**Kick-off: odor-sensing caged quadcopter**

University laboratories that study how insects track scent want a small indoor camera quadcopter, in a protective cage, that carries four gas sensors and follows a plume to its source. We build to order for single laboratories, about 20 craft a year. Each group changes sensors and repairs its own craft. It is a mid-priced research tool: sound, but not lavish.

**Flight**
- 6 minutes per battery with everything aboard.
- At most 140 g, and within 200 x 200 x 80 mm, to pass between and under laboratory shelves.
- Holds position indoors without satellite navigation. Sends a forward picture to a laptop 30 m away over 2.4 GHz.
- Survives brushing a wall at 1 m/s.
- Dry rooms, 15 to 35 °C.

**Sensing**
- The sampling points must span at least 100 mm side to side, 50 mm fore and aft, and 30 mm in height.
- The sensors are heated. They must warm up and be read before take-off, for 30 minutes per charge in all, without shortening the flight.
- The customers' code runs on ESP32 modules, each reading two sensors. A module is 32 x 18 mm, with two rows of eight header pins on a 2.54 mm grid, the rows 15.24 mm apart. Modules must unplug by hand.

**Use**
- The flight battery is changed without tools, and recharges from a 5 V USB supply.
- Any sensor can be replaced without damage and without opening the airframe.

**Making it**

We have an electronics bench, a small machine shop, a laser cutter and an assembly room. Outside suppliers cover printing in plastics and metals, moulding, casting, sheet metal, circuit boards, springs, finishing and catalogue parts. Plan for batches of a few craft, with spares available singly.

## Design

## What 120 g asks of the rotors

I aim for 120 g, which leaves 20 g under the limit. Hover then takes 30 g of lift per rotor, or 33 g if guard and arms cost a tenth.

An 8.5 x 20 mm coreless motor with a 3 inch propeller should give about 45 g at 19,000 rpm on a sagging 3.5 V pack. Four give 4 x 45 x 0.9 = 162 g, or 1.35 times the weight. At the full 140 g the ratio would be only 1.16, so every gram counts.

| Per rotor (estimates) | Needed | Available |
|---|---|---|
| Torque in hover | 2.0 mN m | 2.0 lasting |
| Torque at full throttle | 2.7 mN m | 3.0 peak |
| Current at full throttle | 2.7 A | 3 A limit |

The propeller is pressed straight onto the 1 mm shaft, and the motor's two sleeve bushings carry it. There is no reducer.

The pack is one 3.8 V, 1.1 Ah cell. At 15 C it gives 16.5 A, against 11.3 A at full throttle. A mean draw of 28 W for 0.1 h takes 2.8 Wh of its 4.2 Wh.

## Choices that set the layout

| Question | Chosen | Set aside | Why |
|---|---|---|---|
| Propeller | 3 inch | 4 inch | Two 4 inch discs abreast take 203 mm, over the 200 mm limit |
| Motor | brushed | brushless | One transistor per motor, against six for a three-phase bridge: 4 instead of 24 |
| Cage | flat, rounded square | ball | The rotors span 122 + 76 = 198 mm on the diagonal, so a ball is that high; the limit is 80 mm |
| Cage parts | two halves | one piece | A 76 mm propeller can't pass the lattice, whose openings over the rotors are about 33 mm |
| Sensor supply | own 0.38 Ah cell | flight pack | 30 min at 0.5 A would take 0.25 Ah, 23% of the flight pack; the second cell costs 10.3 g |

## Airframe: thin arms, canted motors

The fuselage is 36 mm wide and holds the pack above the flight board. Each arm is two slotted webs in a V, which meet the fuselage 18.5 mm apart.

Each motor is pressed into two 8.4 mm lands and leans outward 3°, which helps the craft yaw. Sintered bores come out undersize, so the seats are drilled in a jig. The motor's two leads lie in a 1 mm groove under one strut. It is open below, so a lead with its plug already fitted can be laid in.

Holding position without satellites calls for a downward camera and a range sensor, both looking through the belly. The 2.4 GHz antenna sticks to the inside of the nylon wall. Dry rooms let me leave out seals.

## Cage: rails outside the discs, lattice above

The lower half clips to the motor pods and carries a 2.3 x 1.6 mm rail. The upper half has a 2.6 x 1.6 mm rail, sixteen posts, and a honeycomb of ribs 1.4 and 1.9 mm wide. Sixteen spring claws on the lower half hook into the posts.

The two front sensors stand about 3 mm ahead of the cage, and alone would touch a wall before it does. So the upper rail carries four bumpers, a 2 mm wide bow on either side of each sensor. They leave the sensor free to come off forward.

The rear is open between the end posts. The pack's top is at 23.3 mm and the lower rail's underside at 22.7 mm, so a closed rail would block the pack.

A 120 g craft at 1 m/s carries 0.06 J. If the rim yields 5 mm, the mean force is 12 N.

## Sensors apart, payload in a stack

Two sensors sit on the front corner posts, 114 mm apart. Two sit on top of the stack, 60 mm apart fore and aft, and about 36 mm higher. Peelable tape holds all four. Under the front top one it overhangs the small wedge, and its liner stays on there.

Four 3.6 mm columns run through the upper guard's centre plate. Their lower ends are screwed to the top cover and their upper ends to the carrier board. The payload cell lies between them: 15 mm wide in a 16 mm gap. Socket strips on the carrier take the two ESP32 modules.

An upward jolt on the payload and the flight pack goes mostly into the top cover's four snap hooks. About 30 + 25 g at 10 g is 5.4 N; I estimate that the hooks let go at 13 N, still to be tested.

## Pieces and how they are made

At 20 craft a year, moulds for the large plastic pieces wouldn't pay. Powder printing also makes the lattice, claws and hollow posts without tooling. It asks for walls of at least 0.8 mm, about 0.2 mm of play a side between pieces, and openings for loose powder.

| Pieces | Material | Process |
|---|---|---|
| Frame, belly cover, power button | PA12 | sintered; the frame's seats and pilot holes drilled in a jig |
| Top cover | PA12 | sintered, tumbled, lacquered; hooks and lip masked |
| Lower and upper guard | PA12 | sintered lying flat; the columns' pilots drilled |
| Sensor wedge and riser | PA12 | sintered |
| Feet | EPDM rubber | pressed in a two-plate mould |
| Flight, carrier and sensor boards | FR4 | etched and assembled; the flight board has six layers |
| Heat spreader | aluminium 5052-H32 | laser cut, 0.5 mm |
| Tapes and cushion | adhesive foam | laser cut |

Bought parts include the motors, propellers, batteries, cameras, radio module, ESP32 modules, gas sensors, connectors, 1.4 x 4 mm screws, lacing cord, twist ties and the warning label.

## Leads above turning blades

Grey three-core leads run from the sensors to plugs on the carrier. The payload's power pair loops out over the front right rotor, as seen from ahead, through a two-pin plug that serves as the payload's switch. A slack loop there could reach the blades, and a finger could press an arched lead through the lattice, so the power pair and both front leads are drawn taut and tied to the ribs. The carrier's half of the plug is lashed down.

The front top sensor's lead measures about 69 mm from its pads to its tie on the carrier; I estimate that it would need 74 mm to reach a blade. That is too close for an estimate: the reach must be measured before release, and the lead tied once more if it can touch a blade. The carrier's own ties are twist ties, which open by hand.

## Assembly and service

1. Press in the motors. Fit the camera, light, antenna and button.
2. Screw in the flight board from below, plug in the leads, and close the belly. Push on the feet.
3. Clip on the lower guard, then press on the propellers.
4. Stick the warning label on the upper guard, screw the top cover to it, and snap both on together.
5. Tape down the cell. Screw on the carrier with its modules, fit the sensors, and tie the leads.
6. Slide in the flight pack.

The flight pack pulls out over a leaf latch. To reach the payload cell, unplug both front sensors' leads from the carrier, as they are too taut to let it lift, then undo its four screws and cut the cord loop at the payload plug.

## Check against the brief

| Target | Verdict |
|---|---|
| 200 x 200 x 80 mm | Met: 181.4 x 188.7 x 68.5 mm, over posts, bumpers and sensors |
| 140 g | To be weighed; the bumpers, the label with its plate, and the added tape and ties take 0.9 g, which brings the estimate to 121 g and leaves 19 g. But in hover the motors' lasting torque carries only 162 x 2.0 / 2.7 = 120 g, which is 1 g too little. Before release the craft must lose that and the weight of any addition, or get stronger motors, and the motors' heat is to be tested |
| 6 minutes | To be tested; needs 2.8 of 4.2 Wh, and about 1% more for those 0.9 g |
| Sampling span 100, 50 and 30 mm | Met: 114, 112 and about 36 mm between board centres |
| 30 min of sensing | To be tested; 0.38 Ah / 0.5 A = 46 min |
| Position hold, picture at 30 m | To be tested |
| Following a plume | Not shown: no lead joins the modules to the flight board, so a radio link for their readings has to be worked out |
| Wall at 1 m/s | To be tested; the bumpers reach 8 mm past the front sensors nose first, and at least 6 mm when the craft meets the wall askew, against a yield of 5 mm in the sum above. But the posts at the rotors' outer corners are only 44.7 - 1.7 - 38.1 = 4.9 mm from the blade tips, so that yield would let them touch: the cage must stand further out there |
| 15 to 35 °C, dry | To be tested at 35 °C |
| Modules unplug by hand | Met: the strips take two rows of eight pins, 6 x 2.54 = 15.24 mm apart, and each module lifts with a top sensor, whose lead comes off the carrier first. Its plug pulls out and its twist tie opens by hand, where a cord would have to be cut; both lie in the 28 mm gap between the modules |
| Battery change without tools, USB charging | Met: the pack pulls out by its grip, and the flight board's 5 V charger fills it in 1.1 Ah / 0.5 A = 2.2 h at least; the latch force is to be tested |
| Sensors replaceable without damage | Met: all four sit outside the airframe on peelable tape, as glue would spoil a board. On the front top sensor's wedge the tape has only about 37 mm² to grip, and its hold there is to be tested. Changing a front sensor with its lead also means cutting its cord ties and knotting new ones |
| 20 a year, mid-priced | No large mould needed, and printed spares can be made singly; not costed, which must be done before release |

The lattice is no finger guard. Its openings admit a finger, and I estimate that its ribs give some millimetres per newton. I estimate that a mesh to keep fingers out would cost more weight and lift than the motors have to spare. So the flight software, which isn't in the model yet, must start the rotors only on a command from the laptop, which can also stop them at once, and a label behind the guard's front rail warns hands off until the blades stand still. Whether that is enough stays open until the laboratories are asked; if not, it takes a mesh and stronger motors.

One more need is missed: the leads of a parted payload plug could reach the blades. The plug's loose half must get a holder on the guard, which the model that follows doesn't have. Its place has to be worked out, as a cord loop ties that half to the taut right front lead, and its own leads are short. It must be made before release; until then the rotors must run only with the plug joined.

Trade-offs that I accept:
- Lift margin falls as the pack runs down.
- The plug's lashed half must be held while the other is pulled.
- Taking the carrier right off means cutting ties.
- Only its screws locate the carrier.
- The payload cell has no charger on board.
- The lower front rail lies about 9° above the lens axis, so it can show in the picture.

design.py (build123d, millimetres) builds the pieces and their assembly, and ends with product, the parts list, where each made piece names the folder of its shop programs. Its other words: bodies: what moves as one, the first standing still; joins: how the copies of a body hold; joints: a tree, each at 0 in the pose drawn; holds_by: the pair that keeps a setting, or hand, or load; stops: copies that meet at the end of a range; followers: pushed along until they touch; cables: drawn only; order: each copy with the way it comes from, and how far; show: about six seconds of the product at work; comes_out: pulls right out; in_place: wound, tied or threaded where it sits; yearly: how many are made in a year; spec: the ratings, loads, sizes and flows of such a product; drives: what moves each axis; balances: it walks, flies, swims or balances; tolerances: datums, sizes and fits that matter, by piece. Part 1 of 2:

FILE: design.py
"""Odor-sensing caged quadcopter: a brushed camera quadcopter in a two-part lattice guard, with four gas sensors. The nose points to -y."""

import functools
import math

from build123d import *


CORNERS = [(-1, -1), (1, -1), (1, 1), (-1, 1)]  # front left, front right, rear right, rear left, as seen from ahead
UP = (Align.CENTER, Align.CENTER, Align.MIN)
DOWN = (Align.CENTER, Align.CENTER, Align.MAX)
PLAY = 0.2  # a side, between sintered pieces
THIN = 0.8  # least sintered wall
RAMP = 0.6  # rise of a catch's holding face to its depth: it holds, and lets go under a pull

# Motors and propellers
POD_X, POD_Y = 44, 41.2
CANT = 3  # each motor leans outward, which helps it yaw
MOTOR_D, MOTOR_L, MOTOR_Z = 8.5, 20, 7  # 8520 coreless motor
SHAFT_D, SHAFT_OUT, TOP_RPM = 1, 5, 33000  # speed without load
HUB_D, HUB_H, HUB_GAP = 4.2, 7, 0.7
HUB_BORE, HUB_BORE_H = 0.98, SHAFT_OUT - HUB_GAP  # pushed on until the shaft's end meets the bore's floor
BLADE_Z, CAMBER, TRAILING_EDGE = 3.6, 0.04, 0.15
BLADE = [(1, 3.2, 30, 1.8), (6.2, 8.4, 26, 1.1), (11.4, 11, 22.5, 0.9), (16.6, 10.5, 19, 0.8), (21.8, 9.2, 16, 0.7), (27, 7.6, 13.5, 0.6), (32.2, 5.9, 11.5, 0.5),
         (37.3, 4.2, 10, 0.4)]  # radius, chord, pitch angle and thickness
BLADE_TIP = (38.1, 2.8, 10, 0.3)  # a 3 inch propeller
MARK_D = 1.2  # a raised dot on the clockwise propellers' hubs and on their arms
BLADE_ANGLES = [124, 50, 55, 16]

# Pods, feet and arms
POD_D, POD_Z, POD_MID, POD_TOP = 11, 5, 12.5, 18.7
POD_BORE, POD_RELIEF, POD_LAND = 8.4, 8.8, 2.5  # two lands grip the can, and stay tight at 70 C
POD_LIP_D, POD_LIP_H = 12.4, 0.8
SPIGOT_D, SPIGOT_BORE, SPIGOT_Z, SPIGOT_BARB = 6.6, 4.8, 1.6, 0.3
FOOT_TOP_D, FOOT_SOLE_D, FOOT_BORE = 10, 8, 6.2
END_WEB = (30, 19, 13.6)  # y of its root on the fuselage, heights of its upper and lower strut there
MID_WEB = (11.5, 18.5, 12)
STRUT_POD_Z = (12.6, 6.9)  # upper and lower strut at the pod's centre
STRUTS, GUSSET_T = [(2, 2.5), (1.8, 2)], 1.2  # width and height of the upper and the lower one
DUCT_W, DUCT_H, GROOVE_W = 2.6, 2.4, 1  # the strut that carries the motor leads

# Fuselage; each row is a height and how far the sides, the nose and the tail lie in from the plan
HALF_W, NOSE_Y, TAIL_Y, NOSE_R, CORNER_R, WALL = 18, -39, 35, 27, 5, 1
BELLY_Z, SEAM_Z, RIM_Z = 5, 8.4, 19.6
FRAME_ROWS = [(SEAM_Z, 0, 3, 0), (11.5, 0, 0.8, 0), (15.5, 0, 0, 0), (RIM_Z, 0, 0.2, 0)]
BELLY_ROWS = [(BELLY_Z, 2.2, 8, 1.6), (6.4, 0.7, 5.4, 0.5), (SEAM_Z - 0.1, 0, 3.1, 0)]
SHOULDER_ROWS = [(RIM_Z, 0, 0.2, 0), (21.3, 0.2, 0.7, 0.1), (22.9, 1.3, 2.8, 0.3)]  # the top cover, up to its crease
CROWN_ROWS = [SHOULDER_ROWS[-1], (24.5, 2.7, 9.5, 0.7), (25.7, 6, 20, 2.5)]
COVER_ROOM_ROWS = [(RIM_Z - 0.1, 0, 0, 0), (21, 0.2, 0.5, 0.1), (22.1, 0.9, 2.4, 0.3), (23.6, 2.2, 9, 0.7), (24.7, 5.2, 19, 2.2)]
BELLY_ROOM_ROWS = [(BELLY_Z + WALL, 1.6, 7, 1.1), (6.9, 0.5, 5.1, 0.35), (SEAM_Z, 0, 3.4, 0)]
DECK_Z, DECK_T, DECK_MOUTH = 12.5, 1, 19
LENS_Z, LENS_D, CAMERA_W, CAMERA_L, CAMERA_Y = 15.5, 5.6, 8.5, 4.2, -36.6
LIGHT_X, LIGHT_Z, LIGHT_D = 7.2, 17.4, 1.8
BUTTON_Z, BUTTON_L, BUTTON_H, BUTTON_OUT = 10.7, 6, 2, 0.9
USB_W, USB_H, USB_OUT = 8.6, 4, 0.6  # notch for a micro USB B socket, and the board's tab under it
HOOK_Y, HOOK_W, HOOK_T, CATCH_Z, CATCH = 16, 6, 1, 15, 0.8  # top cover's snaps, which hold down the payload and the flight pack
SCREW_D, SCREW_L, SCREW_HEAD, PILOT_D, BOSS_D = 1.4, 4, 2.7, 1.1, 3.4
BOARD_SCREWS = [(x, y) for x in (-13, 13) for y in (-22, 24.5)]
BELLY_SCREWS = [(x, y) for x in (-12, 12) for y in (-27, 31.2)]
BELLY_BOSS_Z, BELLY_BOSS_D, BELLY_PLAY = 7.8, 5.6, 0.3
VENT_L, VENT_W, VENT_PITCH, VENT_ROWS = 9.5, 1.4, 3, 10
FLOW_LENS_D, RANGE_WINDOW = 4.2, (7, 4.6)

# Flight electronics
BOARD_W, BOARD_FRONT, BOARD_SHOULDER, BOARD_REAR, BOARD_TONGUE, BOARD_T = 32, -29.5, -24.5, 28, 19.6, 1
BOARD_TOP = SEAM_Z + BOARD_T
PILOT_H = SCREW_L - 0.3  # under a board or cover of 1 mm
PILOTS = [(BOARD_SCREWS, BOARD_TOP, PILOT_H), (BELLY_SCREWS, BELLY_BOSS_Z, SCREW_L)]  # places, mouth and depth
LEAD_PITCH, LEAD_FRONT, LEAD_BACK, LEAD_H, LEAD_WALL, LEAD_FLOOR, LEAD_GRIP = 1.2, -2.5, 2, 1.55, 0.6, 0.2, 0.04  # Molex Pico-EZmate sockets and plugs; the wires leave at the front
MOTOR_SOCKET_X, MOTOR_SOCKET_Y, LIGHT_SOCKET_Y = 11.6, 11, -21.5  # under the board, behind the belly cover
NOTCH_W, NOTCH_D = 3, 1  # the motor leads' way through the wall and round the board's edge
RADIO_Y, FLOW_Y, RANGE_Y, FLEX_Y = -8.5, 14, 22.5, -26.3
FLEX_L, FLEX_T, FLEX_TAB = 12.5, 0.2, 3.5  # the nose camera's flex lead, and its stiffened end
FLEX_RUNS = (LENS_Z - 2.5, BOARD_TOP + 2.3, BOARD_TOP + 0.6)  # its heights at the camera, over its socket and in it
RADIO_W, RADIO_T, RADIO_H, JACK_X, JACK_Y, JACK_D, JACK_H = 15.4, 0.8, 2.4, -6.1, -4.5, 1.4, 0.85  # ESP32-S3-MINI-1U with its MHF III jack
SWITCH_X, SWITCH_W, SWITCH_L, SWITCH_H, PLUNGER_OUT, SWITCH_TRAVEL = -13.7, 2.9, 3.5, 1.35, 0.65, 0.2
BUTTON_TRAVEL = round(SWITCH_X - SWITCH_W / 2 - PLUNGER_OUT + HALF_W - WALL - THIN + SWITCH_TRAVEL, 2)  # free play, then the switch's stroke
CONTACT_Y, CONTACT_Z, CONTACT_PITCH, CONTACT_HOLE = -21.5, 17, 3, 1.4
CONTACT_T, CONTACT_H, CONTACT_L, CONTACT_LEAD = 0.5, 3, 5, 0.6  # pointed blades, and the funnel of each slot in the pack
PACK_W, PACK_H, PACK_FRONT, PACK_Z = 27, 9.8, -20, DECK_Z + DECK_T
PACK_PLAY, PACK_LIFT = 0.3, 0.15  # to each side, and under the top cover's ribs
LATCH_ROOT, LATCH_Y, LATCH_END, LATCH_W, LATCH_T = 11.5, 25, 28.5, 10, 1.5  # a leaf in the deck; its nub lets the pack go at 6 to 11 N
NUB_W, NUB_H, BEAM_W, BEAM_T = 6, 1.15, 6.5, 2.4  # the beam across the deck stiffens the leaf's root
SPREADER_W, SPREADER_L, SPREADER_T, SPREADER_Y, PAD_W, PAD_T = 18, 26, 0.5, -5, 14, 1
ANTENNA_L, ANTENNA_H, ANTENNA_T, ANTENNA_Z, COAX = 20, 4, 0.3, 16, 0.8

# Guard; one quarter is given, and mirrored
BEND_X, BEND_Y = 45, 43  # centre of the rails' corners
UPPER_R, UPPER_Z, UPPER_W, RAIL_H = 44.3, 34.2, 2.6, 1.6
LOWER_R, LOWER_Z, LOWER_W = 40, 23.5, 2.3
POST_R, POST_W, POST_T, POST_CORNER = 44, 4.4, 3.4, 1
SIDE_POST_Y, END_POST_X, CORNER_POSTS = 19, 24, (20, 77)
POST_Z = LOWER_Z + RAIL_H / 2
POCKET_W, POCKET_IN, POCKET_OUT, POCKET_H = 2.8, -0.9, 0.75, 9.5  # in each post, open at its foot and through a window toward the rotor
CLAW_W, CLAW_T, CLAW_H, CLAW_HEAD, CLAW_CATCH, CLAW_PLAY = 2.4, 0.95, 7.5, 1.7, 0.5, 0.15  # a spring claw hooks square over the window's sill
CLAW_ROOM = 0.25  # between the barb and the sill, so that every claw drops in
CURB_H = 1.2  # keeps the post's foot under the claw
SEAT_T, SEAT_TOP, PEG_D, PEG_H = 0.9, 5.1, 1.8, 2  # a flat seat with two pegs behind each front sensor
RIB, MAIN_RIB, RIB_H, RIB_BLEND = 1.4, 1.9, 1.3, 1
PLATE_R, PANEL_R, PLATE_TOP = 24.2, 21, 39.6
COLUMN_X, COLUMN_Y, COLUMN_D, COLUMN_ROOT_D, COLLAR_H = 9.8, 9, 3.6, 4.8, 0.8  # four columns through the plate, screwed to the top cover and to the carrier
COLUMNS = [(sx * COLUMN_X, sy * COLUMN_Y) for sx, sy in CORNERS]
CROWN_Z = CROWN_ROWS[-1][0]
COLUMN_Z = CROWN_Z + 1.2  # the columns stand on bosses, which sink their screws' heads in the cover
DOME = [(45, 34.1), (36, 36.3), (19.8, 37.4), (1.5, 38.5)]  # corner radius and height of the lattice's middle
KNOTS = {"a": (55, 25.4), "b": (64.8, 42.8), "c": (54.5, 60.4), "d": (34.5, 60.4), "e": (25.8, 42.5), "f": (34.6, 25.2), "g": (26.4, 15.6), "h": (17.6, 30.7), "spine": (34.6, 0)}
WAIST = (71.7, 6, UPPER_Z)
SPOKE_ANGLE = 53.5
BUMPER_W = 2
BUMPERS = [((30, 87.3), (34, 99), (44, 99), (46.5, 87.3)), ((65.8, 82.1), (70, 94.2), (81.6, 86.7), (75.8, 74.9))]  # bows on either side of a front sensor, at least 6 mm past it
LABEL_W, LABEL_L, LABEL_T, LABEL_SEAT = 38, 8, 0.2, 1
LABEL_Y = 5.8 - BEND_Y - UPPER_R
CLIP_ANGLE, CLIP_WRAP, CLIP_T, CLIP_Z, CLIP_TOP = 38, 124, 1, 7, POD_TOP - POD_LIP_H - 0.3
WINDOW_Z, WINDOW_TOP, WINDOW_W, POD_BARB = 13.6, 16.4, 6.4, 0.8
WING_L, WING_Z = 3.4, 11
STAY_SPREAD, STAY_W, STAY_H, STAY_Z, BRACE_R, BRACE_Z = 39, 2.3, 2.6, 10.8, 18.6, 13.3

# Sensing payload
PITCH = 2.54
TAPE_T, CUSHION_T = 1, 3
CELL_W, CELL_L, CELL_H, CELL_Y = 15, 58, 6, -4.5
CELL_Z = PLATE_TOP + TAPE_T
CARRIER_W, CARRIER_L, CARRIER_T = 30, 68, 1
CARRIER_Z = CELL_Z + CELL_H + CUSHION_T
CARRIER_TOP = CARRIER_Z + CARRIER_T
SOCKET_H, SOCKET_WAYS, HEADER_H, PIN, PIN_HOLE, PIN_OUT = 8.5, 4, 2.5, 0.64, 1, 1  # 2.54 mm headers
MODULE_L, MODULE_W, MODULE_T, MODULE_SHIFT = 32, 18, 0.8, 3
MODULE_YS = (-24.5, -24.5 + 18 * PITCH)
MODULE_Z = CARRIER_TOP + SOCKET_H + HEADER_H
MODULE_TOP = MODULE_Z + MODULE_T
STRIPS = [(sx * 3 * PITCH, sy * 3 * PITCH) for sx, sy in CORNERS]  # four strips under each module
SENSOR_PORTS = [(-3.6, -5.5, 0), (3.6, -5.5, 0), (2.5, 1, 90), (2.5, 7.6, 90)]  # place and turn of each sensor's socket
POWER_PADS = [(9.2, -26.5), (9.2, -23.5)]  # beside the cell
TIES = [Location((12.8, y, CARRIER_TOP), (0, 0, 90)) for y in (-25, 3)]  # power and top leads, which run along a tie's y
CORD_D, TIE_SPAN, TIE_HOLE, RIB_TIE_SPAN = 0.5, 4.4, 1.2, 3.6
TIE_SKEW = 50  # the power pair's ties lie aslant on their ribs, and nearly square to the pair
SENSOR_W, SENSOR_L, SENSOR_T, SENSOR_R = 12.7, 15.5, 1.6, 2.5
SENSOR_HOLE, SENSOR_HOLE_X, SENSOR_HOLE_Y = 2.2, 1.5 * PITCH, -5.3
SENSOR_PAD_Y, CAP_W, CAP_L, CAP_H, CAP_Y = 5.7, 5, 7, 1.55, -0.4
JOINT_D, JOINT_H = 1.4, 0.6  # the soldered end of a core, on a sensor's face
SENSOR_TAPE, SENSOR_TAPE_Y = (12.4, 12.5), -2.2
CELL_TAPE = (CELL_W - 3, 34)
CUSHION, CUSHION_X = (22.2, CARRIER_L - 10), -3.6  # leaves the carrier's right edge bare, where its leads are soldered and tied
FRONT_SENSOR_Z, FRONT_SENSOR_SHIFT, REAR_SENSOR_SHIFT = 28.8, 1.5, 2.6
TOP_SENSOR_Y, TOP_SENSOR_Z, TOP_SENSOR_TILT, WEDGE_W = -36, 64.5, 13, 10
RISER_W, RISER_L, RISER_H = 11.6, 12.5, PIN_OUT + 0.1 + THIN
PLUG_AT, PLUG_TURN, PLUG_L, PLUG_W, PLUG_H = (25.5, -48, 41), -6, 9, 6.4, 4.4
CARRIER_PLUG_W, CARRIER_PLUG_H, PLUG_NOSE = PLUG_W - 0.8, PLUG_H - 0.6, 3
PLUG_TIE_X = 3.1  # where the carrier's half lies on a main rib and is lashed to it
PLUG_LOOP_X, PLUG_LOOP_EYE = -7.5, 2.2  # a cord round the cell's half carries the right front lead, and slides along it when that half is pulled
PLUG_PITCH, POWER_WIRE, SENSOR_LEAD, CORE_WIRE, MOTOR_WIRE = 2, 1.7, 1.8, 0.5, 0.6


def polar(radius, angle, centre=(0, 0), z=0):
    return Vector(centre[0] + radius * math.cos(math.radians(angle)), centre[1] + radius * math.sin(math.radians(angle)), z)


def row(count, pitch=PITCH):
    return [(k - (count - 1) / 2) * pitch for k in range(count)]


def drill_point(diameter):
    return diameter / 2 / math.tan(math.radians(59))


def motor_place(sx, sy):
    """The middle of a motor's lower end, with z along its shaft."""
    return Pos(sx * POD_X, sy * POD_Y, POD_MID) * Rot(0, sx * CANT, 0) * Pos(0, 0, MOTOR_Z - POD_MID)


def plan(z, side, nose, tail):
    """The fuselage's outline at one height."""
    half, front, rear = HALF_W - side, NOSE_Y + nose, TAIL_Y - tail
    cheek = front + NOSE_R - math.sqrt(NOSE_R**2 - half**2)
    with BuildSketch(Plane.XY.offset(z)) as outline:
        with BuildLine():
            ThreePointArc((-half, cheek), (0, front), (half, cheek))
            Polyline((half, cheek), (half, rear), (-half, rear), (-half, cheek))
        make_face()
        fillet(outline.vertices(), CORNER_R - min(side, 2))
    return outline.sketch


def plans(rows, wall=0):
    """Outlines for a loft; with a wall, those of the room inside, which allows for the nose's slope."""
    return [plan(z, side + wall, nose + 1.3 * wall, tail + wall) for z, side, nose, tail in rows]


def bar_section(start, way, width, height):
    """A rounded section at start, square to a way that isn't upright."""
    way = Vector(way)
    with BuildSketch(Plane(start, x_dir=Vector(0, 0, 1).cross(way), z_dir=way)) as section:
        RectangleRounded(width, height, 0.3 * min(width, height))
    return section.sketch


def bar(start, end, width, height):
    """Adds a straight rib to the piece that is being built."""
    way = Vector(end) - Vector(start)
    extrude(bar_section(start, way, width, height), amount=way.length, dir=way.normalized())


def web_root(web, level):
    """Where a web's upper (0) or lower (1) strut ends, in the fuselage's wall or just inside it."""
    return Vector(HALF_W - WALL / 2 - (web is END_WEB), web[0], web[1 + level])


def web_plane(web):
    """The upright plane of a web: x runs from the pod's centre to the fuselage, y is the height."""
    way = web_root(web, 0) - Vector(POD_X, POD_Y, web[1])
    return Plane((POD_X, POD_Y, 0), x_dir=way, z_dir=way.cross(Vector(0, 0, 1))), way.length


def duct_point(share, rise=0):
    """A point under the strut that carries the motor leads, from the pod's centre (0) to the fuselage (1)."""
    start = Vector(POD_X, POD_Y, STRUT_POD_Z[1])
    return start + (web_root(MID_WEB, 1) - start) * share + Vector(0, 0, rise - DUCT_H / 2)


@functools.cache
def arm():
    """The rear right arm: two slotted webs in a V, and the motor pod."""
    with BuildPart() as relief:  # between the lands of the motor's seat
        with BuildSketch(Plane.XZ):
            top = POD_TOP - MOTOR_Z - 0.5 - POD_LAND
            Polygon((0, POD_LAND), (POD_BORE / 2, POD_LAND), (POD_RELIEF / 2, POD_LAND + 0.6), (POD_RELIEF / 2, top - 0.6), (POD_BORE / 2, top), (0, top), align=None)
        revolve(axis=Axis.Z)
    with BuildPart() as part:
        for web in (END_WEB, MID_WEB):
            for level, z in enumerate(STRUT_POD_Z):
                start, root = Vector(POD_X, POD_Y, z), web_root(web, level)
                size = (DUCT_W, DUCT_H) if web is MID_WEB and level else STRUTS[level]
                bar(start, root + (root - start).normalized() * 2, *size)
            plane, length = web_plane(web)
            with BuildSketch(plane):  # gusset between the struts at the fuselage
                Polygon((length + 2, web[2]), (length + 2, web[1]), (length - 5, web[1] - 1.2), (length - 3.5, web[2] + 1.5), (length - 5, web[2] - 1), align=None)
            extrude(amount=GUSSET_T / 2, both=True)
        with BuildSketch(Plane.XZ.shift_origin((POD_X, 0, 0)).offset(-POD_Y)):
            Polygon((0, SPIGOT_Z), (SPIGOT_D / 2 - 0.3, SPIGOT_Z), (SPIGOT_D / 2 + SPIGOT_BARB, SPIGOT_Z + 1.6), (SPIGOT_D / 2, SPIGOT_Z + 1.8), (SPIGOT_D / 2, POD_Z),
                    (POD_D / 2 - 0.4, POD_Z), (POD_D / 2, POD_Z + 0.6), (POD_D / 2, POD_TOP - POD_LIP_H), (POD_LIP_D / 2, POD_TOP - POD_LIP_H), (POD_LIP_D / 2, POD_TOP), (0, POD_TOP), align=None)
        revolve(axis=Axis((POD_X, POD_Y, 0), (0, 0, 1)))
        for angle in (CLIP_ANGLE - STAY_SPREAD, CLIP_ANGLE + STAY_SPREAD):  # barbs for the guard's clip
            with BuildSketch(Plane((POD_X, POD_Y, 0), x_dir=polar(1, angle), z_dir=polar(1, angle - 90))):
                Polygon((POD_D / 2 - 0.4, WINDOW_Z + 0.2), (POD_D / 2 + POD_BARB, WINDOW_TOP - 0.6), (POD_D / 2 + POD_BARB, WINDOW_TOP), (POD_D / 2 - 0.4, WINDOW_TOP), align=None)
            extrude(amount=1, both=True)
        with Locations(motor_place(1, 1)):
            Cylinder(POD_BORE / 2, MOTOR_L, align=UP, mode=Mode.SUBTRACT)
            Cone(0, POD_BORE / 2, drill_point(POD_BORE), align=DOWN, mode=Mode.SUBTRACT)  # the can stops on the drill's cone
            add(relief.part, mode=Mode.SUBTRACT)
            with Locations((0, 0, POD_TOP - MOTOR_Z - 0.5)):
                Cone(POD_BORE / 2, POD_BORE / 2 + 0.5, 1, align=UP, mode=Mode.SUBTRACT)
        with Locations((POD_X, POD_Y, 0)):
            Cylinder(SPIGOT_BORE / 2, MOTOR_Z + 1, align=UP, mode=Mode.SUBTRACT)
    return part.part


def groove_section():
    """Side view of the groove that takes a motor's leads from under the can to the fuselage. It is open below, so that leads with a plug on them can be laid in."""
    plane, length = web_plane(MID_WEB)
    high = lambda share: (share * length, duct_point(share, 1.5).Z)
    with BuildSketch(plane) as side:
        Polygon((0, 0), (1.05 * length, 0), high(1.05), high(0), align=None)
    return side.sketch


def pilot_hole(depth):
    """The drilled and countersunk hole for a screw that forms its own thread, along z."""
    with BuildPart() as hole:
        with BuildSketch(Plane.XZ):
            Polygon((0, 0), (SCREW_D / 2 + 0.05, 0), (PILOT_D / 2, 0.2), (PILOT_D / 2, depth), (0, depth + drill_point(PILOT_D)), align=None)
        revolve(axis=Axis.Z)
    return hole.part


def make_frame():
    inner = HALF_W - WALL
    with BuildPart() as arms:
        add(arm())
        mirror(about=Plane.YZ)
        mirror(about=Plane.XZ)
    with BuildPart() as inside:  # all that stands in the room
        with BuildSketch(Plane.XY.offset(DECK_Z)):
            Rectangle(2 * HALF_W, -2 * NOSE_Y)
            with Locations((0, (NOSE_Y + RADIO_Y + 2) / 2)):  # camera, status light, pack connector and the radio's jack
                RectangleRounded(DECK_MOUTH, RADIO_Y + 2 - NOSE_Y, 1, mode=Mode.SUBTRACT)
            with Locations((0, LATCH_ROOT)):  # frees the pack's latch
                Rectangle(LATCH_W + 2 * THIN, LATCH_END + THIN - LATCH_ROOT, align=(Align.CENTER, Align.MIN), mode=Mode.SUBTRACT)
        extrude(amount=DECK_T)
        with Locations((0, LATCH_ROOT, PACK_Z)):
            Box(2 * HALF_W, BEAM_W, BEAM_T, align=(Align.CENTER, Align.MAX, Align.MAX))
        with BuildSketch(Plane.YZ):
            Polygon((LATCH_ROOT, PACK_Z - BEAM_T), (LATCH_ROOT + 0.6, PACK_Z - LATCH_T), (LATCH_END, PACK_Z - LATCH_T), (LATCH_END, PACK_Z), (LATCH_ROOT, PACK_Z), align=None)
        extrude(amount=LATCH_W / 2, both=True)
        with BuildSketch(Plane.YZ):
            Polygon((LATCH_Y, PACK_Z), (LATCH_END, PACK_Z), (LATCH_Y + 1, PACK_Z + NUB_H), (LATCH_Y + RAMP * NUB_H, PACK_Z + NUB_H), align=None)
        extrude(amount=NUB_W / 2, both=True)
        with Locations((0, (PACK_FRONT + TAIL_Y) / 2, PACK_Z)), GridLocations(PACK_W + 2 * PACK_PLAY + THIN, 0, 2, 1):  # the pack's guides
            Box(THIN, TAIL_Y - PACK_FRONT, 3, align=UP)
        with Locations((0, 0, PACK_Z)), GridLocations(0, 2 * HOOK_Y, 1, 2):  # room for the top cover's hooks to give
            Box(2 * HALF_W, HOOK_W + 1, 3, align=UP, mode=Mode.SUBTRACT)
        with Locations((-inner, RADIO_Y + JACK_Y, DECK_Z - 1)):  # the antenna's lead is laid in from above
            Box(inner, 4 * COAX, 6, align=(Align.MIN, Align.CENTER, Align.MIN), mode=Mode.SUBTRACT)
        with Locations((0, PACK_FRONT - 0.5, PACK_Z)), GridLocations(PACK_W - 2.5, 0, 2, 1):  # and its stops
            Box(4.5, 1, 3, align=UP)
        for spots, z, _ in PILOTS:
            with BuildSketch(Plane.XY.offset(z)), Locations(*spots):
                Circle(BOSS_D / 2)
            extrude(amount=DECK_Z - z)
        with Locations((0, CAMERA_Y, LENS_Z - 0.4)):  # the camera's seat and cheeks
            Box(CAMERA_W + 2 * (PLAY + THIN), 3, CAMERA_W - 0.8, align=(Align.CENTER, Align.MAX, Align.CENTER))
            with GridLocations(CAMERA_W + 2 * PLAY + THIN, 0, 2, 1):
                Box(THIN, 2.5, 5, align=(Align.CENTER, Align.MIN, Align.CENTER))
        with Locations((LIGHT_X, CAMERA_Y + 0.6, LIGHT_Z)):
            Box(3.6, 3, 3.6, align=(Align.CENTER, Align.MAX, Align.CENTER))
        for sx, sy in CORNERS:  # catches for the top cover
            with BuildSketch(Plane.XZ.offset(sy * HOOK_Y)):
                corners = [(inner + 0.4, CATCH_Z - 0.4 * RAMP), (inner + 0.4, CATCH_Z + 2.4), (inner - CATCH, CATCH_Z + 1.3), (inner - CATCH, CATCH_Z + CATCH * RAMP)]
                Polygon(*[(sx * x, z) for x, z in corners[::sx]], align=None)
            extrude(amount=HOOK_W / 2, both=True)
        loft(plans([(BELLY_BOSS_Z - 1, 0, 4, 0), *FRAME_ROWS[1:]], WALL / 2), mode=Mode.INTERSECT)
    with BuildPart() as part:
        loft(plans(FRAME_ROWS))
        add(arms.part)
        loft(plans([(SEAM_Z - 0.5, 0, 3.4, 0), *FRAME_ROWS[1:-1], (RIM_Z + 2, 0, 0.4, 0)], WALL), mode=Mode.SUBTRACT)
        with Locations((0, 0, RIM_Z)):
            Box(2 * (HALF_W + PLAY), -2 * NOSE_Y, 3, align=UP, mode=Mode.SUBTRACT)
        add(inside.part)
        groove = extrude(groove_section(), amount=GROOVE_W / 2, both=True, mode=Mode.PRIVATE)
        pair = [groove, groove.mirror(Plane.YZ)]
        add([*pair, *(one.mirror(Plane.XZ) for one in pair)], mode=Mode.SUBTRACT)
        with Locations((0, 0, SEAM_Z)), GridLocations(2 * HALF_W, 2 * MOTOR_SOCKET_Y + 0.6, 2, 2):  # the motor leads' notches
            Box(2 * WALL + 1, NOTCH_W, duct_point(1).Z - 0.2 - SEAM_Z, align=UP, mode=Mode.SUBTRACT)
        strut = Vector(POD_X, POD_Y, STRUT_POD_Z[0])
        mark = strut + (web_root(END_WEB, 0) - strut) * 0.4
        with Locations(*[(sx * mark.X, sy * mark.Y, mark.Z) for sx, sy in CORNERS[1::2]]):
            Cylinder(MARK_D / 2, STRUTS[0][1] / 2 + 0.6, align=UP)
        with Locations((0, TAIL_Y, PACK_Z)):  # mouth of the battery bay
            Box(PACK_W + 2 * PACK_PLAY, 8, PACK_H, align=UP, mode=Mode.SUBTRACT)
        with Locations(Plane.XZ.offset(-CAMERA_Y)):
            with Locations((0, LENS_Z)):
                Cylinder(LENS_D / 2 + 0.1, 4, align=UP, mode=Mode.SUBTRACT)
            with Locations((0, LENS_Z, 1.7)):
                Cone(LENS_D / 2 + 0.1, LENS_D / 2 + 1.1, 1, align=UP, mode=Mode.SUBTRACT)
            with Locations((LIGHT_X, LIGHT_Z)):
                Cylinder(LIGHT_D / 2 + 0.1, 6, mode=Mode.SUBTRACT)
        with BuildSketch(Plane.YZ.offset(inner - 0.5)), Locations((0, SEAM_Z)):
            RectangleRounded(USB_W, 2 * USB_H, 0.8)
        extrude(amount=2 * WALL, mode=Mode.SUBTRACT)
        with BuildSketch(Plane.YZ.offset(0.5 - inner)), Locations((0, BUTTON_Z)):
            SlotOverall(BUTTON_L + 0.4, BUTTON_H + 0.4)
        extrude(amount=-2 * WALL, mode=Mode.SUBTRACT)
        for spots, z, depth in PILOTS:
            with Locations(*[(x, y, z) for x, y in spots]):
                add(pilot_hole(depth), mode=Mode.SUBTRACT)
    return part.part


def make_belly_cover():
    top = BELLY_ROWS[-1][0]
    with BuildPart() as part:
        loft(plans(BELLY_ROWS))
        loft(plans(BELLY_ROOM_ROWS, WALL), ruled=True, mode=Mode.SUBTRACT)
        with BuildSketch(Plane.XY.offset(top)), Locations(*BELLY_SCREWS):
            Circle(BELLY_BOSS_D / 2)
        extrude(amount=BELLY_Z + THIN - top)
        with Locations(*[(x, y, BELLY_BOSS_Z) for x, y in BELLY_SCREWS]):
            Cylinder(BOSS_D / 2 + BELLY_PLAY, 1, align=UP, mode=Mode.SUBTRACT)
            Cylinder(SCREW_D / 2 + BELLY_PLAY, 3, mode=Mode.SUBTRACT)
            with Locations((0, 0, -THIN)):
                Cylinder(SCREW_HEAD / 2 + BELLY_PLAY + 0.1, 3, align=DOWN, mode=Mode.SUBTRACT)
        with BuildSketch(Plane.XY.offset(BELLY_Z)):
            with Locations((0, SPREADER_Y - 2)), GridLocations(VENT_L + 2.5, VENT_PITCH, 2, VENT_ROWS):
                SlotOverall(VENT_L, VENT_W)
            with Locations((0, FLOW_Y)):
                Circle(FLOW_LENS_D / 2 + 0.5)
            with Locations((0, RANGE_Y)):
                RectangleRounded(*RANGE_WINDOW, 1.5)
        extrude(amount=WALL + 0.1, mode=Mode.SUBTRACT)
    return part.part


def make_top_cover():
    hook = HALF_W - WALL - CATCH - PLAY  # x of the hooks' outer faces
    with BuildPart() as inside:
        extrude(plan(RIM_Z, 0.5, 0.8, 0.5), amount=1)
        extrude(plan(RIM_Z - 1, WALL + PLAY, 1.7, WALL + PLAY), amount=1)
        extrude(plan(RIM_Z - 1, WALL + PLAY + THIN, 1.7 + THIN, WALL + PLAY + THIN), amount=2, mode=Mode.SUBTRACT)
        with Locations((2, NOSE_Y, RIM_Z)):  # the lip clears the camera and the status light
            Box(16, 12, 3, mode=Mode.SUBTRACT)
        with Locations((0, 0, RIM_Z)), GridLocations(2 * hook, 2 * HOOK_Y, 2, 2):
            Box(4, HOOK_W + 1.4, 3, mode=Mode.SUBTRACT)
        for sx, sy in CORNERS:
            with BuildSketch(Plane.XZ.offset(sy * HOOK_Y)):
                tip = CATCH_Z + PLAY * RAMP
                corners = [(hook - HOOK_T, tip - 1.3), (hook, tip - 1.3), (hook + CATCH, tip - 0.2), (hook + CATCH, tip), (hook, tip + CATCH * RAMP), (hook, 22.7), (hook - HOOK_T, 23.6)]
                Polygon(*[(sx * x, z) for x, z in corners[::sx]], align=None)
            extrude(amount=HOOK_W / 2, both=True)
        with Locations((0, 7, PACK_Z + PACK_H + PACK_LIFT)), GridLocations(7, 0, 3, 1):  # ribs that keep the pack down on its latch
            Box(THIN, 48, 1.8, align=UP)
    with BuildPart() as part:
        loft(plans(SHOULDER_ROWS), ruled=True)
        loft(plans(CROWN_ROWS))
        loft(plans(COVER_ROOM_ROWS, WALL), ruled=True, mode=Mode.SUBTRACT)
        add(inside.part)
        with Locations((0, TAIL_Y, PACK_Z)):  # mouth of the battery bay
            Box(PACK_W + 2 * PACK_PLAY, 10, PACK_H + PACK_LIFT, align=UP, mode=Mode.SUBTRACT)
        with BuildSketch(Plane.XY.offset(CROWN_Z)), Locations(*COLUMNS):  # seats for the guard's columns
            Circle(COLUMN_D / 2 + PLAY + 1)
        extrude(amount=COLUMN_Z + COLLAR_H - CROWN_Z)
        with Locations(*[(x, y, COLUMN_Z) for x, y in COLUMNS]):
            Cone(COLUMN_D / 2 + PLAY, COLUMN_D / 2 + 2 * PLAY, COLLAR_H, align=UP, mode=Mode.SUBTRACT)
            Cylinder(SCREW_D / 2 + BELLY_PLAY, WALL, align=DOWN, mode=Mode.SUBTRACT)
            with Locations((0, 0, -WALL)):
                Cylinder(SCREW_HEAD / 2 + BELLY_PLAY + 0.1, COLUMN_Z - CROWN_Z + 0.1, align=DOWN, mode=Mode.SUBTRACT)
    return part.part


def make_power_button():
    with BuildPart() as part:
        with BuildSketch(Plane.YZ), Locations((0, 0.25)):  # the flange passes over the flight board
            RectangleRounded(BUTTON_L + 2, BUTTON_H + 0.5, 0.6)
        extrude(amount=THIN)
        with BuildSketch(Plane.YZ):
            SlotOverall(BUTTON_L, BUTTON_H)
        extrude(amount=-WALL - BUTTON_OUT)
        fillet(part.faces().sort_by(Axis.X)[0].edges(), 0.3)
    return part.part


def make_foot():
    with BuildPart() as part:
        with BuildSketch(Plane.XZ) as section:
            Polygon((0, 0), (FOOT_SOLE_D / 2, 0), (FOOT_TOP_D / 2, POD_Z), (FOOT_BORE / 2, POD_Z), (FOOT_BORE / 2, SPIGOT_Z), (0, SPIGOT_Z), align=None)
            fillet(section.vertices().group_by(Axis.Y)[0].sort_by(Axis.X)[-1], 1.2)
        revolve(axis=Axis.Z)
    return part.part


def post_places():
    """The posts of one quarter, each with x pointing out of the guard."""
    centre = (BEND_X, BEND_Y)
    return [Location((BEND_X + POST_R, SIDE_POST_Y, POST_Z)), *[Location(polar(POST_R, angle, centre, POST_Z), (0, 0, angle)) for angle in CORNER_POSTS],
            Location((END_POST_X, BEND_Y + POST_R, POST_Z), (0, 0, 90))]


def rail_path(radius, z, start_y):
    """A quarter of a rail, from the side round the corner to the end post."""
    with BuildLine(Plane.XY.offset(z)) as path:
        Line((BEND_X + radius, start_y), (BEND_X + radius, BEND_Y))
        CenterArc((BEND_X, BEND_Y), radius, 0, 90)
        Line((BEND_X, BEND_Y + radius), (END_POST_X - 1.5, BEND_Y + radius))
    return Wire(path.edges())


def post_pocket():
    """The room for a claw, with its lead-in and the window that powder leaves by and the claw is pressed back through. x points out of the guard."""
    with BuildPart() as room:
        sections = []
        for z, lead in ((0, 0.3), (0.5, 0), (POCKET_H, 0)):
            with BuildSketch(Plane.XY.offset(z), mode=Mode.PRIVATE) as section, Locations(((POCKET_IN + POCKET_OUT) / 2, 0)):
                RectangleRounded(POCKET_OUT - POCKET_IN + 2 * lead, POCKET_W + 2 * lead, 0.3 + lead)
            sections.append(section.sketch)
        loft(sections, ruled=True)
        with Locations((0, 0, POCKET_H)):
            Box(POST_T / 2 + 0.2, POCKET_W, POCKET_H - CLAW_H + CLAW_ROOM, align=(Align.MAX, Align.CENTER, Align.MAX))
    return room.part


def claw():
    """A tapered spring claw, pointed both ways so that it finds its post."""
    face, barb, top = POCKET_IN + CLAW_PLAY, POCKET_IN - CLAW_CATCH, CLAW_H + CLAW_HEAD
    with BuildPart() as part:
        with BuildSketch(Plane.XZ):
            Polygon((face, 0), (face + CLAW_T + 0.2, 0), (face + CLAW_T, 0.4), (face + THIN, CLAW_H), (face + THIN, top), (face + 0.2, top), (barb, CLAW_H + 0.3), (barb, CLAW_H), (face, CLAW_H), align=None)
        extrude(amount=CLAW_W / 2, both=True)
        with BuildSketch(Plane.YZ):
            half = [(CLAW_W / 2, 0), (CLAW_W / 2, CLAW_H + 0.5), (0.5, top)]
            Polygon(*half, *[(-y, z) for y, z in reversed(half)], align=None)
        extrude(amount=POST_T, both=True, mode=Mode.INTERSECT)
    return part.part


def sensor_peg():
    """Stands on a seat, and ends inside one of the sensor board's mounting holes."""
    with BuildPart() as peg:
        Cylinder(PEG_D / 2, PEG_H, align=UP)
        chamfer(peg.edges().sort_by(Axis.Z)[-1], 0.3)
    return peg.part


def sensor_holes(shift=0):
    return [(x, SENSOR_HOLE_Y + shift) for x in (-SENSOR_HOLE_X, SENSOR_HOLE_X)]


def column_ends():
    """The mouths of the columns' screw holes, each with z pointing inward."""
    return [Location((x, y, z), (turn, 0, 0)) for z, turn in ((COLUMN_Z, 0), (CARRIER_Z, 180)) for x, y in COLUMNS]


def lattice_plan():
    """One quarter of the honeycomb, seen from above."""
    centre, (hx, hy) = (BEND_X, BEND_Y), KNOTS["h"]
    ends = {**KNOTS, "side": polar(UPPER_R, 0, centre), "corner": polar(UPPER_R, SPOKE_ANGLE, centre), "post": (END_POST_X, BEND_Y + POST_R), "middle": (0, hy),
            "plate": polar(PLATE_R - 2, 60), "plate tip": (PLATE_R - 2, 0)}
    ribs = [("a", "b"), ("b", "c"), ("c", "d"), ("e", "f"), ("f", "a"), ("f", "g"), ("g", "h"), ("g", "spine"), ("b", "side"), ("c", "corner"), ("h", "middle")]
    main_ribs = [("post", "d"), ("d", "e"), ("e", "h"), ("h", "plate"), ("spine", "plate tip")]
    with BuildSketch() as lattice:
        for pairs, width in ((ribs, RIB), (main_ribs, MAIN_RIB)):
            for start, end in pairs:
                SlotCenterPoint((Vector(ends[start]) + Vector(ends[end])) / 2, ends[end], width)
        for knot in "bcdefgh":
            fillet([corner for corner in lattice.vertices() if RIB / 2 + 0.02 < (Vector(corner) - Vector(KNOTS[knot])).length < MAIN_RIB], RIB_BLEND)
        Rectangle(2 * (BEND_X + UPPER_R), 2 * (BEND_Y + UPPER_R), align=(Align.MIN, Align.MIN), mode=Mode.INTERSECT)
    return lattice.sketch


def dome_plans(rise):
    """Outlines of the shallow dome that the lattice lies on, from the floor up."""
    outlines = []
    for radius, z in [(DOME[0][0], -rise), *DOME]:
        with BuildSketch(Plane.XY.offset(z + rise)) as outline:
            RectangleRounded(2 * (BEND_X + radius), 2 * (BEND_Y + radius), radius)
        outlines.append(outline.sketch)
    return outlines


def make_upper_guard():
    crown, (wx, wy, wz) = DOME[-1][1], WAIST
    with BuildPart() as part:
        extrude(lattice_plan(), amount=PLATE_TOP)
        loft(dome_plans(RIB_H / 2), ruled=True, mode=Mode.INTERSECT)
        loft(dome_plans(-RIB_H / 2), ruled=True, mode=Mode.SUBTRACT)
        sweep(bar_section((BEND_X + UPPER_R, SIDE_POST_Y, UPPER_Z), (0, 1, 0), UPPER_W, RAIL_H), rail_path(UPPER_R, UPPER_Z, SIDE_POST_Y))
        with BuildSketch(*post_places()):
            RectangleRounded(POST_T, POST_W, POST_CORNER)
        extrude(amount=UPPER_Z + RAIL_H / 2 + 0.1 - POST_Z)
        with BuildSketch(Plane.XY.offset(wz - RAIL_H / 2)):  # the rail draws in between the side posts
            SlotCenterPoint(((wx + BEND_X + POST_R) / 2, (wy + SIDE_POST_Y) / 2), (wx, wy), UPPER_W)
            with Locations((wx, 0)):
                Rectangle(UPPER_W, wy, align=(Align.CENTER, Align.MIN))
        extrude(amount=RAIL_H - 0.05)
        bar(WAIST, (*KNOTS["a"], crown - 0.6), RIB - 0.05, RIB_H - 0.1)
        with Locations(*post_places()):
            add(post_pocket(), mode=Mode.SUBTRACT)
        mirror(about=Plane.XZ)
        bar(Vector(wx, 0, wz), (*KNOTS["spine"], crown - 0.02), MAIN_RIB + 0.1, RIB_H)
        mirror(about=Plane.YZ)
        bar((-END_POST_X + 1.5, -BEND_Y - UPPER_R, UPPER_Z), (END_POST_X - 1.5, -BEND_Y - UPPER_R, UPPER_Z), UPPER_W, RAIL_H)  # front rail; the rear stays open for the flight pack
        with Locations((0, -BEND_Y - UPPER_R, UPPER_Z)):  # the warning label's plate, clear of the rotors
            Box(LABEL_W + 2, LABEL_L + 2.3, LABEL_SEAT, align=(Align.CENTER, Align.MIN, Align.CENTER))
        with BuildSketch(Plane.XY.offset(UPPER_Z - RAIL_H / 2 + 0.1)):  # bumpers
            for sx in (-1, 1):
                for bow in BUMPERS:
                    spots = [Vector(sx * x, -y, 0) for x, y in bow]
                    for start, end in zip(spots, spots[1:]):
                        SlotCenterPoint((start + end) / 2, end, BUMPER_W)
        extrude(amount=RAIL_H - 0.2)
        with BuildSketch(Plane.XY.offset(crown - 0.9)):
            RegularPolygon(PLATE_R, 6)
        extrude(amount=1.7)
        with BuildSketch(Plane.XY.offset(crown)):
            RegularPolygon(PANEL_R, 6)
        extrude(amount=PLATE_TOP - crown)
        with BuildSketch(Plane.XY.offset(PLATE_TOP - THIN)):  # hollow underneath
            RegularPolygon(PANEL_R - 1, 6)
        extrude(amount=-2, mode=Mode.SUBTRACT)
        with Locations((0, 0, PLATE_TOP - THIN)):  # ribs from the columns to the rim
            with GridLocations(2 * COLUMN_X, 0, 2, 1):
                Box(1, math.sqrt(3) * PANEL_R, 1.1, align=DOWN)
            with GridLocations(0, 2 * COLUMN_Y, 1, 2):
                Box(2 * (PANEL_R - COLUMN_Y / math.sqrt(3)), 1, 1.1, align=DOWN)
            with Locations(*COLUMNS):
                Cone(COLUMN_D / 2, COLUMN_ROOT_D / 2, PLATE_TOP - THIN - COLUMN_Z, align=DOWN)
                Cylinder(COLUMN_D / 2, CARRIER_Z - PLATE_TOP + THIN, align=UP)
        with Locations(*column_ends()):
            add(pilot_hole(PILOT_H), mode=Mode.SUBTRACT)
        for sx in (-1, 1):
            with Locations(front_sensor_place(sx) * Pos(0, 0, -TAPE_T)):
                with Locations((0, SEAT_TOP)):
                    Box(SENSOR_TAPE[0], SEAT_TOP + SENSOR_L / 2, SEAT_T, align=(Align.CENTER, Align.MAX, Align.MAX))
                with Locations(*sensor_holes()):
                    add(sensor_peg())
    return part.part


def make_lower_guard():
    pod, bore = (POD_X, POD_Y), POD_D / 2 + PLAY
    stays = (CLIP_ANGLE - STAY_SPREAD, CLIP_ANGLE + STAY_SPREAD)
    rail_ends = (Vector(BEND_X + LOWER_R - 0.5, POD_Y - 1.5, LOWER_Z), polar(LOWER_R - 0.5, stays[1] + 1, (BEND_X, BEND_Y), LOWER_Z))
    with BuildPart() as part:
        with BuildSketch(Plane.XY.offset(CLIP_Z).shift_origin((*pod, CLIP_Z))):
            Circle(bore + CLIP_T)
            Polygon((0, 0), *[polar(15, CLIP_ANGLE + angle) for angle in (CLIP_WRAP, 180, -CLIP_WRAP)], align=None, mode=Mode.SUBTRACT)
        extrude(amount=CLIP_TOP - CLIP_Z)
        for side in (-1, 1):  # wings to spread the clip by
            angle = CLIP_ANGLE + side * (CLIP_WRAP - 8)
            with Locations(Location(polar(bore + WING_L / 2 + 0.5, angle, pod, WING_Z), (0, 0, angle))):
                Box(WING_L + 1, CLIP_T + 0.1, CLIP_TOP - WING_Z, align=UP)
        for angle, end in zip(stays, rail_ends):
            way = polar(1, angle)
            loft([bar_section(polar(bore, angle, pod, STAY_Z), way, STAY_W, STAY_H), bar_section(polar(BRACE_R, angle, pod, BRACE_Z), way, STAY_W, STAY_H + 0.4),
                  bar_section(end, way, STAY_W, RAIL_H - 0.2)], ruled=True)
        bar(polar(bore, CLIP_ANGLE, pod, STAY_Z), polar(BRACE_R, CLIP_ANGLE, pod, BRACE_Z), STAY_W - 0.6, STAY_H - 0.8)
        revolve(bar_section(polar(BRACE_R, stays[0], pod, BRACE_Z), polar(1, stays[0] + 90), STAY_W - 0.6, STAY_H - 0.5), Axis((*pod, 0), (0, 0, 1)), 2 * STAY_SPREAD)
        with Locations((*pod, CLIP_Z)):
            Cylinder(bore, CLIP_TOP - CLIP_Z, align=UP, mode=Mode.SUBTRACT)
        with Locations((*pod, CLIP_TOP - 0.3)):
            Cone(bore, bore + 0.3, 0.3, align=UP, mode=Mode.SUBTRACT)
        for angle in stays:  # windows for the pod's barbs
            with Locations(Location(polar(bore, angle, pod, WINDOW_Z), (0, 0, angle))):
                Box(4, WINDOW_W, WINDOW_TOP - WINDOW_Z, align=UP, mode=Mode.SUBTRACT)
        sweep(bar_section((BEND_X + LOWER_R, 0, LOWER_Z), (0, 1, 0), LOWER_W, RAIL_H), rail_path(LOWER_R, LOWER_Z, 0))
        for k, place in enumerate(post_places()):
            reach = POST_R - LOWER_R
            with BuildSketch(place * Pos(0, 0, -RAIL_H - 0.1)):  # lug
                RectangleRounded(POST_T, POST_W, POST_CORNER)
                Polygon((-reach - 0.6, -POST_W / 2 - 1.4), (0, -POST_W / 2), (0, POST_W / 2), (-reach - 0.6, POST_W / 2 + 1.4 * (k < 3)), align=None)
            extrude(amount=RAIL_H + 0.1)
            with Locations(place):
                add(claw())
            with BuildSketch(Plane(place * Plane.XZ.location)):
                edge = -POST_T / 2 - CLAW_PLAY
                Polygon((edge, 0), (edge, CURB_H / 2), (edge - 0.4, CURB_H), (edge - 1, CURB_H), (edge - 1.6, 0), align=None)
            extrude(amount=CLAW_W / 2, both=True)
        mirror(about=Plane.XZ)
        mirror(about=Plane.YZ)
        bar((-END_POST_X + 1.5, -BEND_Y - LOWER_R, LOWER_Z), (END_POST_X - 1.5, -BEND_Y - LOWER_R, LOWER_Z), LOWER_W, RAIL_H)
        with Locations(*[front_sensor_place(sx) * Pos(0, 0, -TAPE_T - SEAT_T - PLAY) for sx in (-1, 1)]):  # two lugs stand back behind the sensors' seats
            Box(SENSOR_W, SENSOR_L, POST_T, align=UP, mode=Mode.SUBTRACT)
    return part.part


def flight_board_outline():
    half = [(BOARD_TONGUE / 2, BOARD_FRONT), (BOARD_TONGUE / 2, BOARD_SHOULDER), (BOARD_W / 2, BOARD_SHOULDER), (BOARD_W / 2, BOARD_REAR)]
    with BuildSketch() as outline:
        Polygon(*half, *[(-x, y) for x, y in reversed(half)], align=None)
        fillet(outline.vertices(), 1.5)
        with GridLocations(BOARD_W, 2 * MOTOR_SOCKET_Y, 2, 2):
            RectangleRounded(2 * NOTCH_D, NOTCH_W + 1, 0.8, mode=Mode.SUBTRACT)
        with BuildLine():  # tab that brings the USB socket's mouth into the wall
            Polyline(*[(BOARD_W / 2 + x, y) for x, y in ((0, -USB_W / 2), (USB_OUT, USB_OUT - USB_W / 2), (USB_OUT, USB_W / 2 - USB_OUT), (0, USB_W / 2))], close=True)
        make_face()
    return outline.sketch


def make_flight_board():
    with BuildPart() as part:
        extrude(flight_board_outline(), amount=BOARD_T)
        for spots, size in ((BOARD_SCREWS, SCREW_D + 0.4), ([(x, CONTACT_Y) for x in row(3, CONTACT_PITCH)], CONTACT_HOLE)):
            with Locations(*spots):
                Hole(size / 2)
    return part.part


def spreader_outline():
    with BuildSketch() as outline:
        RectangleRounded(SPREADER_W, SPREADER_L, 2)
    return outline.sketch


def make_heat_spreader():
    with BuildPart() as part:
        extrude(spreader_outline(), amount=SPREADER_T)
    return part.part


def socket_holes():
    return [(x + dx, module + y) for module in MODULE_YS for x, y in STRIPS for dx in row(SOCKET_WAYS)]


def tie_holes():
    return [tuple((place * Pos(x, 0)).position)[:2] for place in TIES for x in row(2, TIE_SPAN)]


def carrier_outline():
    with BuildSketch() as outline:
        RectangleRounded(CARRIER_W, CARRIER_L, 0.5)
    return outline.sketch


def make_carrier_board():
    with BuildPart() as part:
        extrude(carrier_outline(), amount=CARRIER_T)
        with Locations(*socket_holes(), *POWER_PADS):
            Hole(PIN_HOLE / 2)
        with Locations(*COLUMNS):
            Hole(SCREW_D / 2 + BELLY_PLAY)
        with Locations(*tie_holes()):
            Hole(TIE_HOLE / 2)
    return part.part


def sensor_outline():
    with BuildSketch() as outline:
        RectangleRounded(SENSOR_W, SENSOR_L, SENSOR_R)
    return outline.sketch


def make_sensor_board():
    with BuildPart() as part:
        extrude(sensor_outline(), amount=SENSOR_T)
        with Locations(*sensor_holes()):
            Hole(SENSOR_HOLE / 2)
        with Locations(*[(x, SENSOR_PAD_Y) for x in row(4)]):
            Hole(PIN_HOLE / 2)
    return part.part


def pad_outline(width, length, holes=(), diameter=0):
    with BuildSketch() as outline:
        RectangleRounded(width, length, 0.6)
        for spot in holes:
            with Locations(spot):
                Circle(diameter / 2, mode=Mode.SUBTRACT)
    return outline.sketch

def sensor_tape_outline():
    return pad_outline(*SENSOR_TAPE, sensor_holes(-SENSOR_TAPE_Y), PEG_D + PLAY)


def cushion_outline():
    return pad_outline(*CUSHION, [(x - CUSHION_X, y) for x, y in COLUMNS if x < 0], COLUMN_D + 0.6)


def make_sensor_tape():
    with BuildPart() as part:
        extrude(sensor_tape_outline(), amount=TAPE_T)
    return part.part


def make_cell_tape():
    with BuildPart() as part:
        extrude(pad_outline(*CELL_TAPE), amount=TAPE_T)
    return part.part


def make_carrier_cushion():
    with BuildPart() as part:
        extrude(cushion_outline(), amount=CUSHION_T)
    return part.part


def top_sensor_place():
    """The front top sensor: it looks up and forward, with its wire holes toward the nose."""
    return Pos(0, TOP_SENSOR_Y, TOP_SENSOR_Z) * Rot(TOP_SENSOR_TILT, 0, 0) * Rot(0, 0, 180)


def front_sensor_place(sx):
    """A front sensor on the flat of a corner post, with its wire holes at the top."""
    angle = CORNER_POSTS[1]
    spot = polar(POST_R + POST_T / 2 + TAPE_T, angle, (BEND_X, BEND_Y), FRONT_SENSOR_Z) + polar(FRONT_SENSOR_SHIFT, angle - 90)
    return Pos(sx * spot.X, -spot.Y, spot.Z) * Rot(0, 0, sx * (90 - angle)) * Rot(90, 0, 0)


def make_sensor_wedge():
    front, rear = MODULE_YS[0] - MODULE_W / 2, TOP_SENSOR_Y + SENSOR_L / 2
    tilt = math.radians(TOP_SENSOR_TILT)
    height = lambda y: TOP_SENSOR_Z + (y - TOP_SENSOR_Y) * math.tan(tilt) - TAPE_T / math.cos(tilt) - MODULE_TOP  # up to the tape
    with BuildPart() as part:
        with BuildSketch(Plane.YZ):
            Polygon((0, 0), (rear - front + 2, 0), (rear - front + 2, 1), (rear - front, height(rear)), (0, height(front)), align=None)
        extrude(amount=WEDGE_W / 2, both=True)
        with GridLocations(WEDGE_W, 0, 2, 1):  # clears the header's pins
            Box(4.6, 5.6, 10, mode=Mode.SUBTRACT)
    return part.part


def make_sensor_riser():
    """Seat of the rear top sensor. Its shelf lies between the module's rear pins and the sensor's solder joints."""
    shelf = REAR_SENSOR_SHIFT + SENSOR_L / 2
    with BuildPart() as part:
        Box(RISER_W, RISER_L, RISER_H, align=UP)
        with Locations((0, 0, RISER_H)):
            Box(RISER_W, shelf, THIN, align=(Align.CENTER, Align.MIN, Align.MAX))
            with Locations(*sensor_holes(REAR_SENSOR_SHIFT)):
                add(sensor_peg())
    return part.part


# Bought units


def make_motor_case():
    """Steel can with its two sleeve bushings, the magnet on its tube, and the brush cap."""
    r, bush = MOTOR_D / 2, SHAFT_D / 2 + 0.02
    with BuildPart() as part:
        with BuildSketch(Plane.XZ):
            Polygon((0, 0), (r - 0.3, 0), (r, 0.3), (r, MOTOR_L - 0.3), (r - 0.3, MOTOR_L), (r - 0.8, MOTOR_L), (r - 0.8, MOTOR_L - 0.3), (1.5, MOTOR_L - 0.3), (1.5, MOTOR_L + 0.2),
                    (bush, MOTOR_L + 0.2), (bush, MOTOR_L - 2), (0.8, MOTOR_L - 2), (0.8, 6.5), (bush, 6.5), (bush, 4.6), (3, 4.6), (3, MOTOR_L - 1.5),
                    (r - 0.5, MOTOR_L - 1.5), (r - 0.5, 2.4), (1.2, 2.4), (1.2, 1.2), (0, 1.2), align=None)
        revolve(axis=Axis.Z)
    return part.part


def make_motor_rotor():
    """Shaft, commutator and the coreless cup winding."""
    r = SHAFT_D / 2
    with BuildPart() as part:
        with BuildSketch(Plane.XZ):
            Polygon((0, 1.25), (0.9, 1.25), (0.9, 3), (3.6, 3), (3.6, MOTOR_L - 2.2), (3.15, MOTOR_L - 2.2), (3.15, 4.2), (0.9, 4.2), (0.9, 4.55), (r, 4.55),
                    (r, MOTOR_L + SHAFT_OUT - 0.2), (r - 0.2, MOTOR_L + SHAFT_OUT), (0, MOTOR_L + SHAFT_OUT), align=None)
        revolve(axis=Axis.Z)
    return part.part


def blade_section(radius, chord, angle, thickness):
    """A cambered aerofoil across a blade that lies along +x and leads toward +y."""
    middle = (0, BLADE_Z - CAMBER * chord / 2)

    def skin(share, side):
        half = 1.3 * thickness * math.sqrt(share) * (1 - share) + TRAILING_EDGE / 2 * share
        return polar((0.5 - share) * chord, angle, middle) + polar(4 * CAMBER * chord * share * (1 - share) + side * half, angle + 90)

    shares = (0.04, 0.16, 0.36, 0.64, 1)
    with BuildSketch(Plane.YZ.offset(radius)) as section:
        with BuildLine():
            Spline(*[skin(share, 1) for share in reversed(shares)], skin(0, 0), *[skin(share, -1) for share in shares])
            Line(skin(1, -1), skin(1, 1))
        make_face()
    return section.sketch


@functools.cache
def make_propeller_ccw():
    with BuildPart() as part:
        Cylinder(HUB_D / 2, HUB_H, align=UP)
        fillet(part.edges().sort_by(Axis.Z)[-1], 1.4)
        blade = loft([blade_section(*station) for station in BLADE])
        tip = loft([blade_section(*BLADE[-1]), blade_section(*BLADE_TIP)])
        add([blade.rotate(Axis.Z, 180), tip.rotate(Axis.Z, 180)])
        Cylinder(HUB_BORE / 2, HUB_BORE_H, align=UP, mode=Mode.SUBTRACT)
        Cone(HUB_BORE / 2 + 0.3, HUB_BORE / 2, 0.3, align=UP, mode=Mode.SUBTRACT)
    return part.part


def make_propeller_cw():
    with BuildPart() as part:
        mirror(make_propeller_ccw(), about=Plane.XZ)
        with Locations((0, 0, HUB_H)):
            Cylinder(MARK_D / 2, 0.3, align=UP)
    return part.part


def make_flight_pack():
    with BuildPart() as part:
        with BuildSketch(Plane.XZ.offset(-PACK_FRONT)), Locations((0, PACK_H / 2)):
            RectangleRounded(PACK_W, PACK_H, 1.5)
        extrude(amount=PACK_FRONT - TAIL_Y - 1.5)
        chamfer(part.faces().sort_by(Axis.Y)[0].edges(), 0.5)
        with Locations((0, TAIL_Y + 1, PACK_H / 2)):  # grip, with a bead for the fingers
            Box(16, 5, 2, align=(Align.CENTER, Align.MIN, Align.CENTER))
            with Locations((0, 5, 0)):
                Box(16, 1, 3.2, align=(Align.CENTER, Align.MAX, Align.CENTER))
        with BuildSketch(Plane.XY.offset(CONTACT_Z - PACK_Z)), Locations(*[(x, PACK_FRONT) for x in row(3, CONTACT_PITCH)]):
            half = [(CONTACT_T / 2 + CONTACT_LEAD, 0), (CONTACT_T / 2, 2 * CONTACT_LEAD), (CONTACT_T / 2, CONTACT_L - 1)]
            Polygon(*half, *[(-x, y) for x, y in reversed(half)], align=None)
        extrude(amount=CONTACT_H / 2 + CONTACT_LEAD, both=True, mode=Mode.SUBTRACT)
        with Locations((0, LATCH_Y, 0)):
            Box(NUB_W + 4 * PACK_PLAY, LATCH_END - LATCH_Y + PLAY, NUB_H + PLAY, align=(Align.CENTER, Align.MIN, Align.MIN), mode=Mode.SUBTRACT)
    return part.part


def make_pack_connector():
    height = CONTACT_Z - BOARD_TOP
    with BuildPart() as part:
        Box(3 * CONTACT_PITCH + 0.6, 2.6, height + 2, align=UP)
        with GridLocations(CONTACT_PITCH, 0, 3, 1):
            Cylinder(CONTACT_HOLE / 2 - 0.1, BOARD_T + 0.8, align=DOWN)
        with BuildSketch(Plane.XY.offset(height)), GridLocations(CONTACT_PITCH, 0, 3, 1):
            half = [(CONTACT_T / 2, 0), (CONTACT_T / 2, CONTACT_L - CONTACT_LEAD), (0.05, CONTACT_L)]
            Polygon(*half, *[(-x, y) for x, y in reversed(half)], align=None)
        extrude(amount=CONTACT_H / 2, both=True)
    return part.part


def lead_plug_outline(ways, grip=0):
    """A plug's plan: its two ears let it into the socket only one way, and wedge it there."""
    width = ways * LEAD_PITCH + LEAD_WALL
    with BuildSketch() as outline:
        with Locations((0, LEAD_FRONT)):
            Rectangle(width - LEAD_WALL, LEAD_BACK - LEAD_FRONT - LEAD_WALL, align=(Align.CENTER, Align.MIN))
        with Locations((0, LEAD_BACK - LEAD_WALL)):
            Rectangle(width + grip, 2.6, align=(Align.CENTER, Align.MAX))
    return outline.sketch


def make_lead_socket(ways):
    with BuildPart() as part:
        with Locations((0, LEAD_FRONT)):
            Box(ways * LEAD_PITCH + 3 * LEAD_WALL, LEAD_BACK - LEAD_FRONT, LEAD_H - 0.15, align=(Align.CENTER, Align.MIN, Align.MIN))
        extrude(Pos(0, 0, LEAD_FLOOR) * lead_plug_outline(ways), amount=LEAD_H, mode=Mode.SUBTRACT)
    return part.part
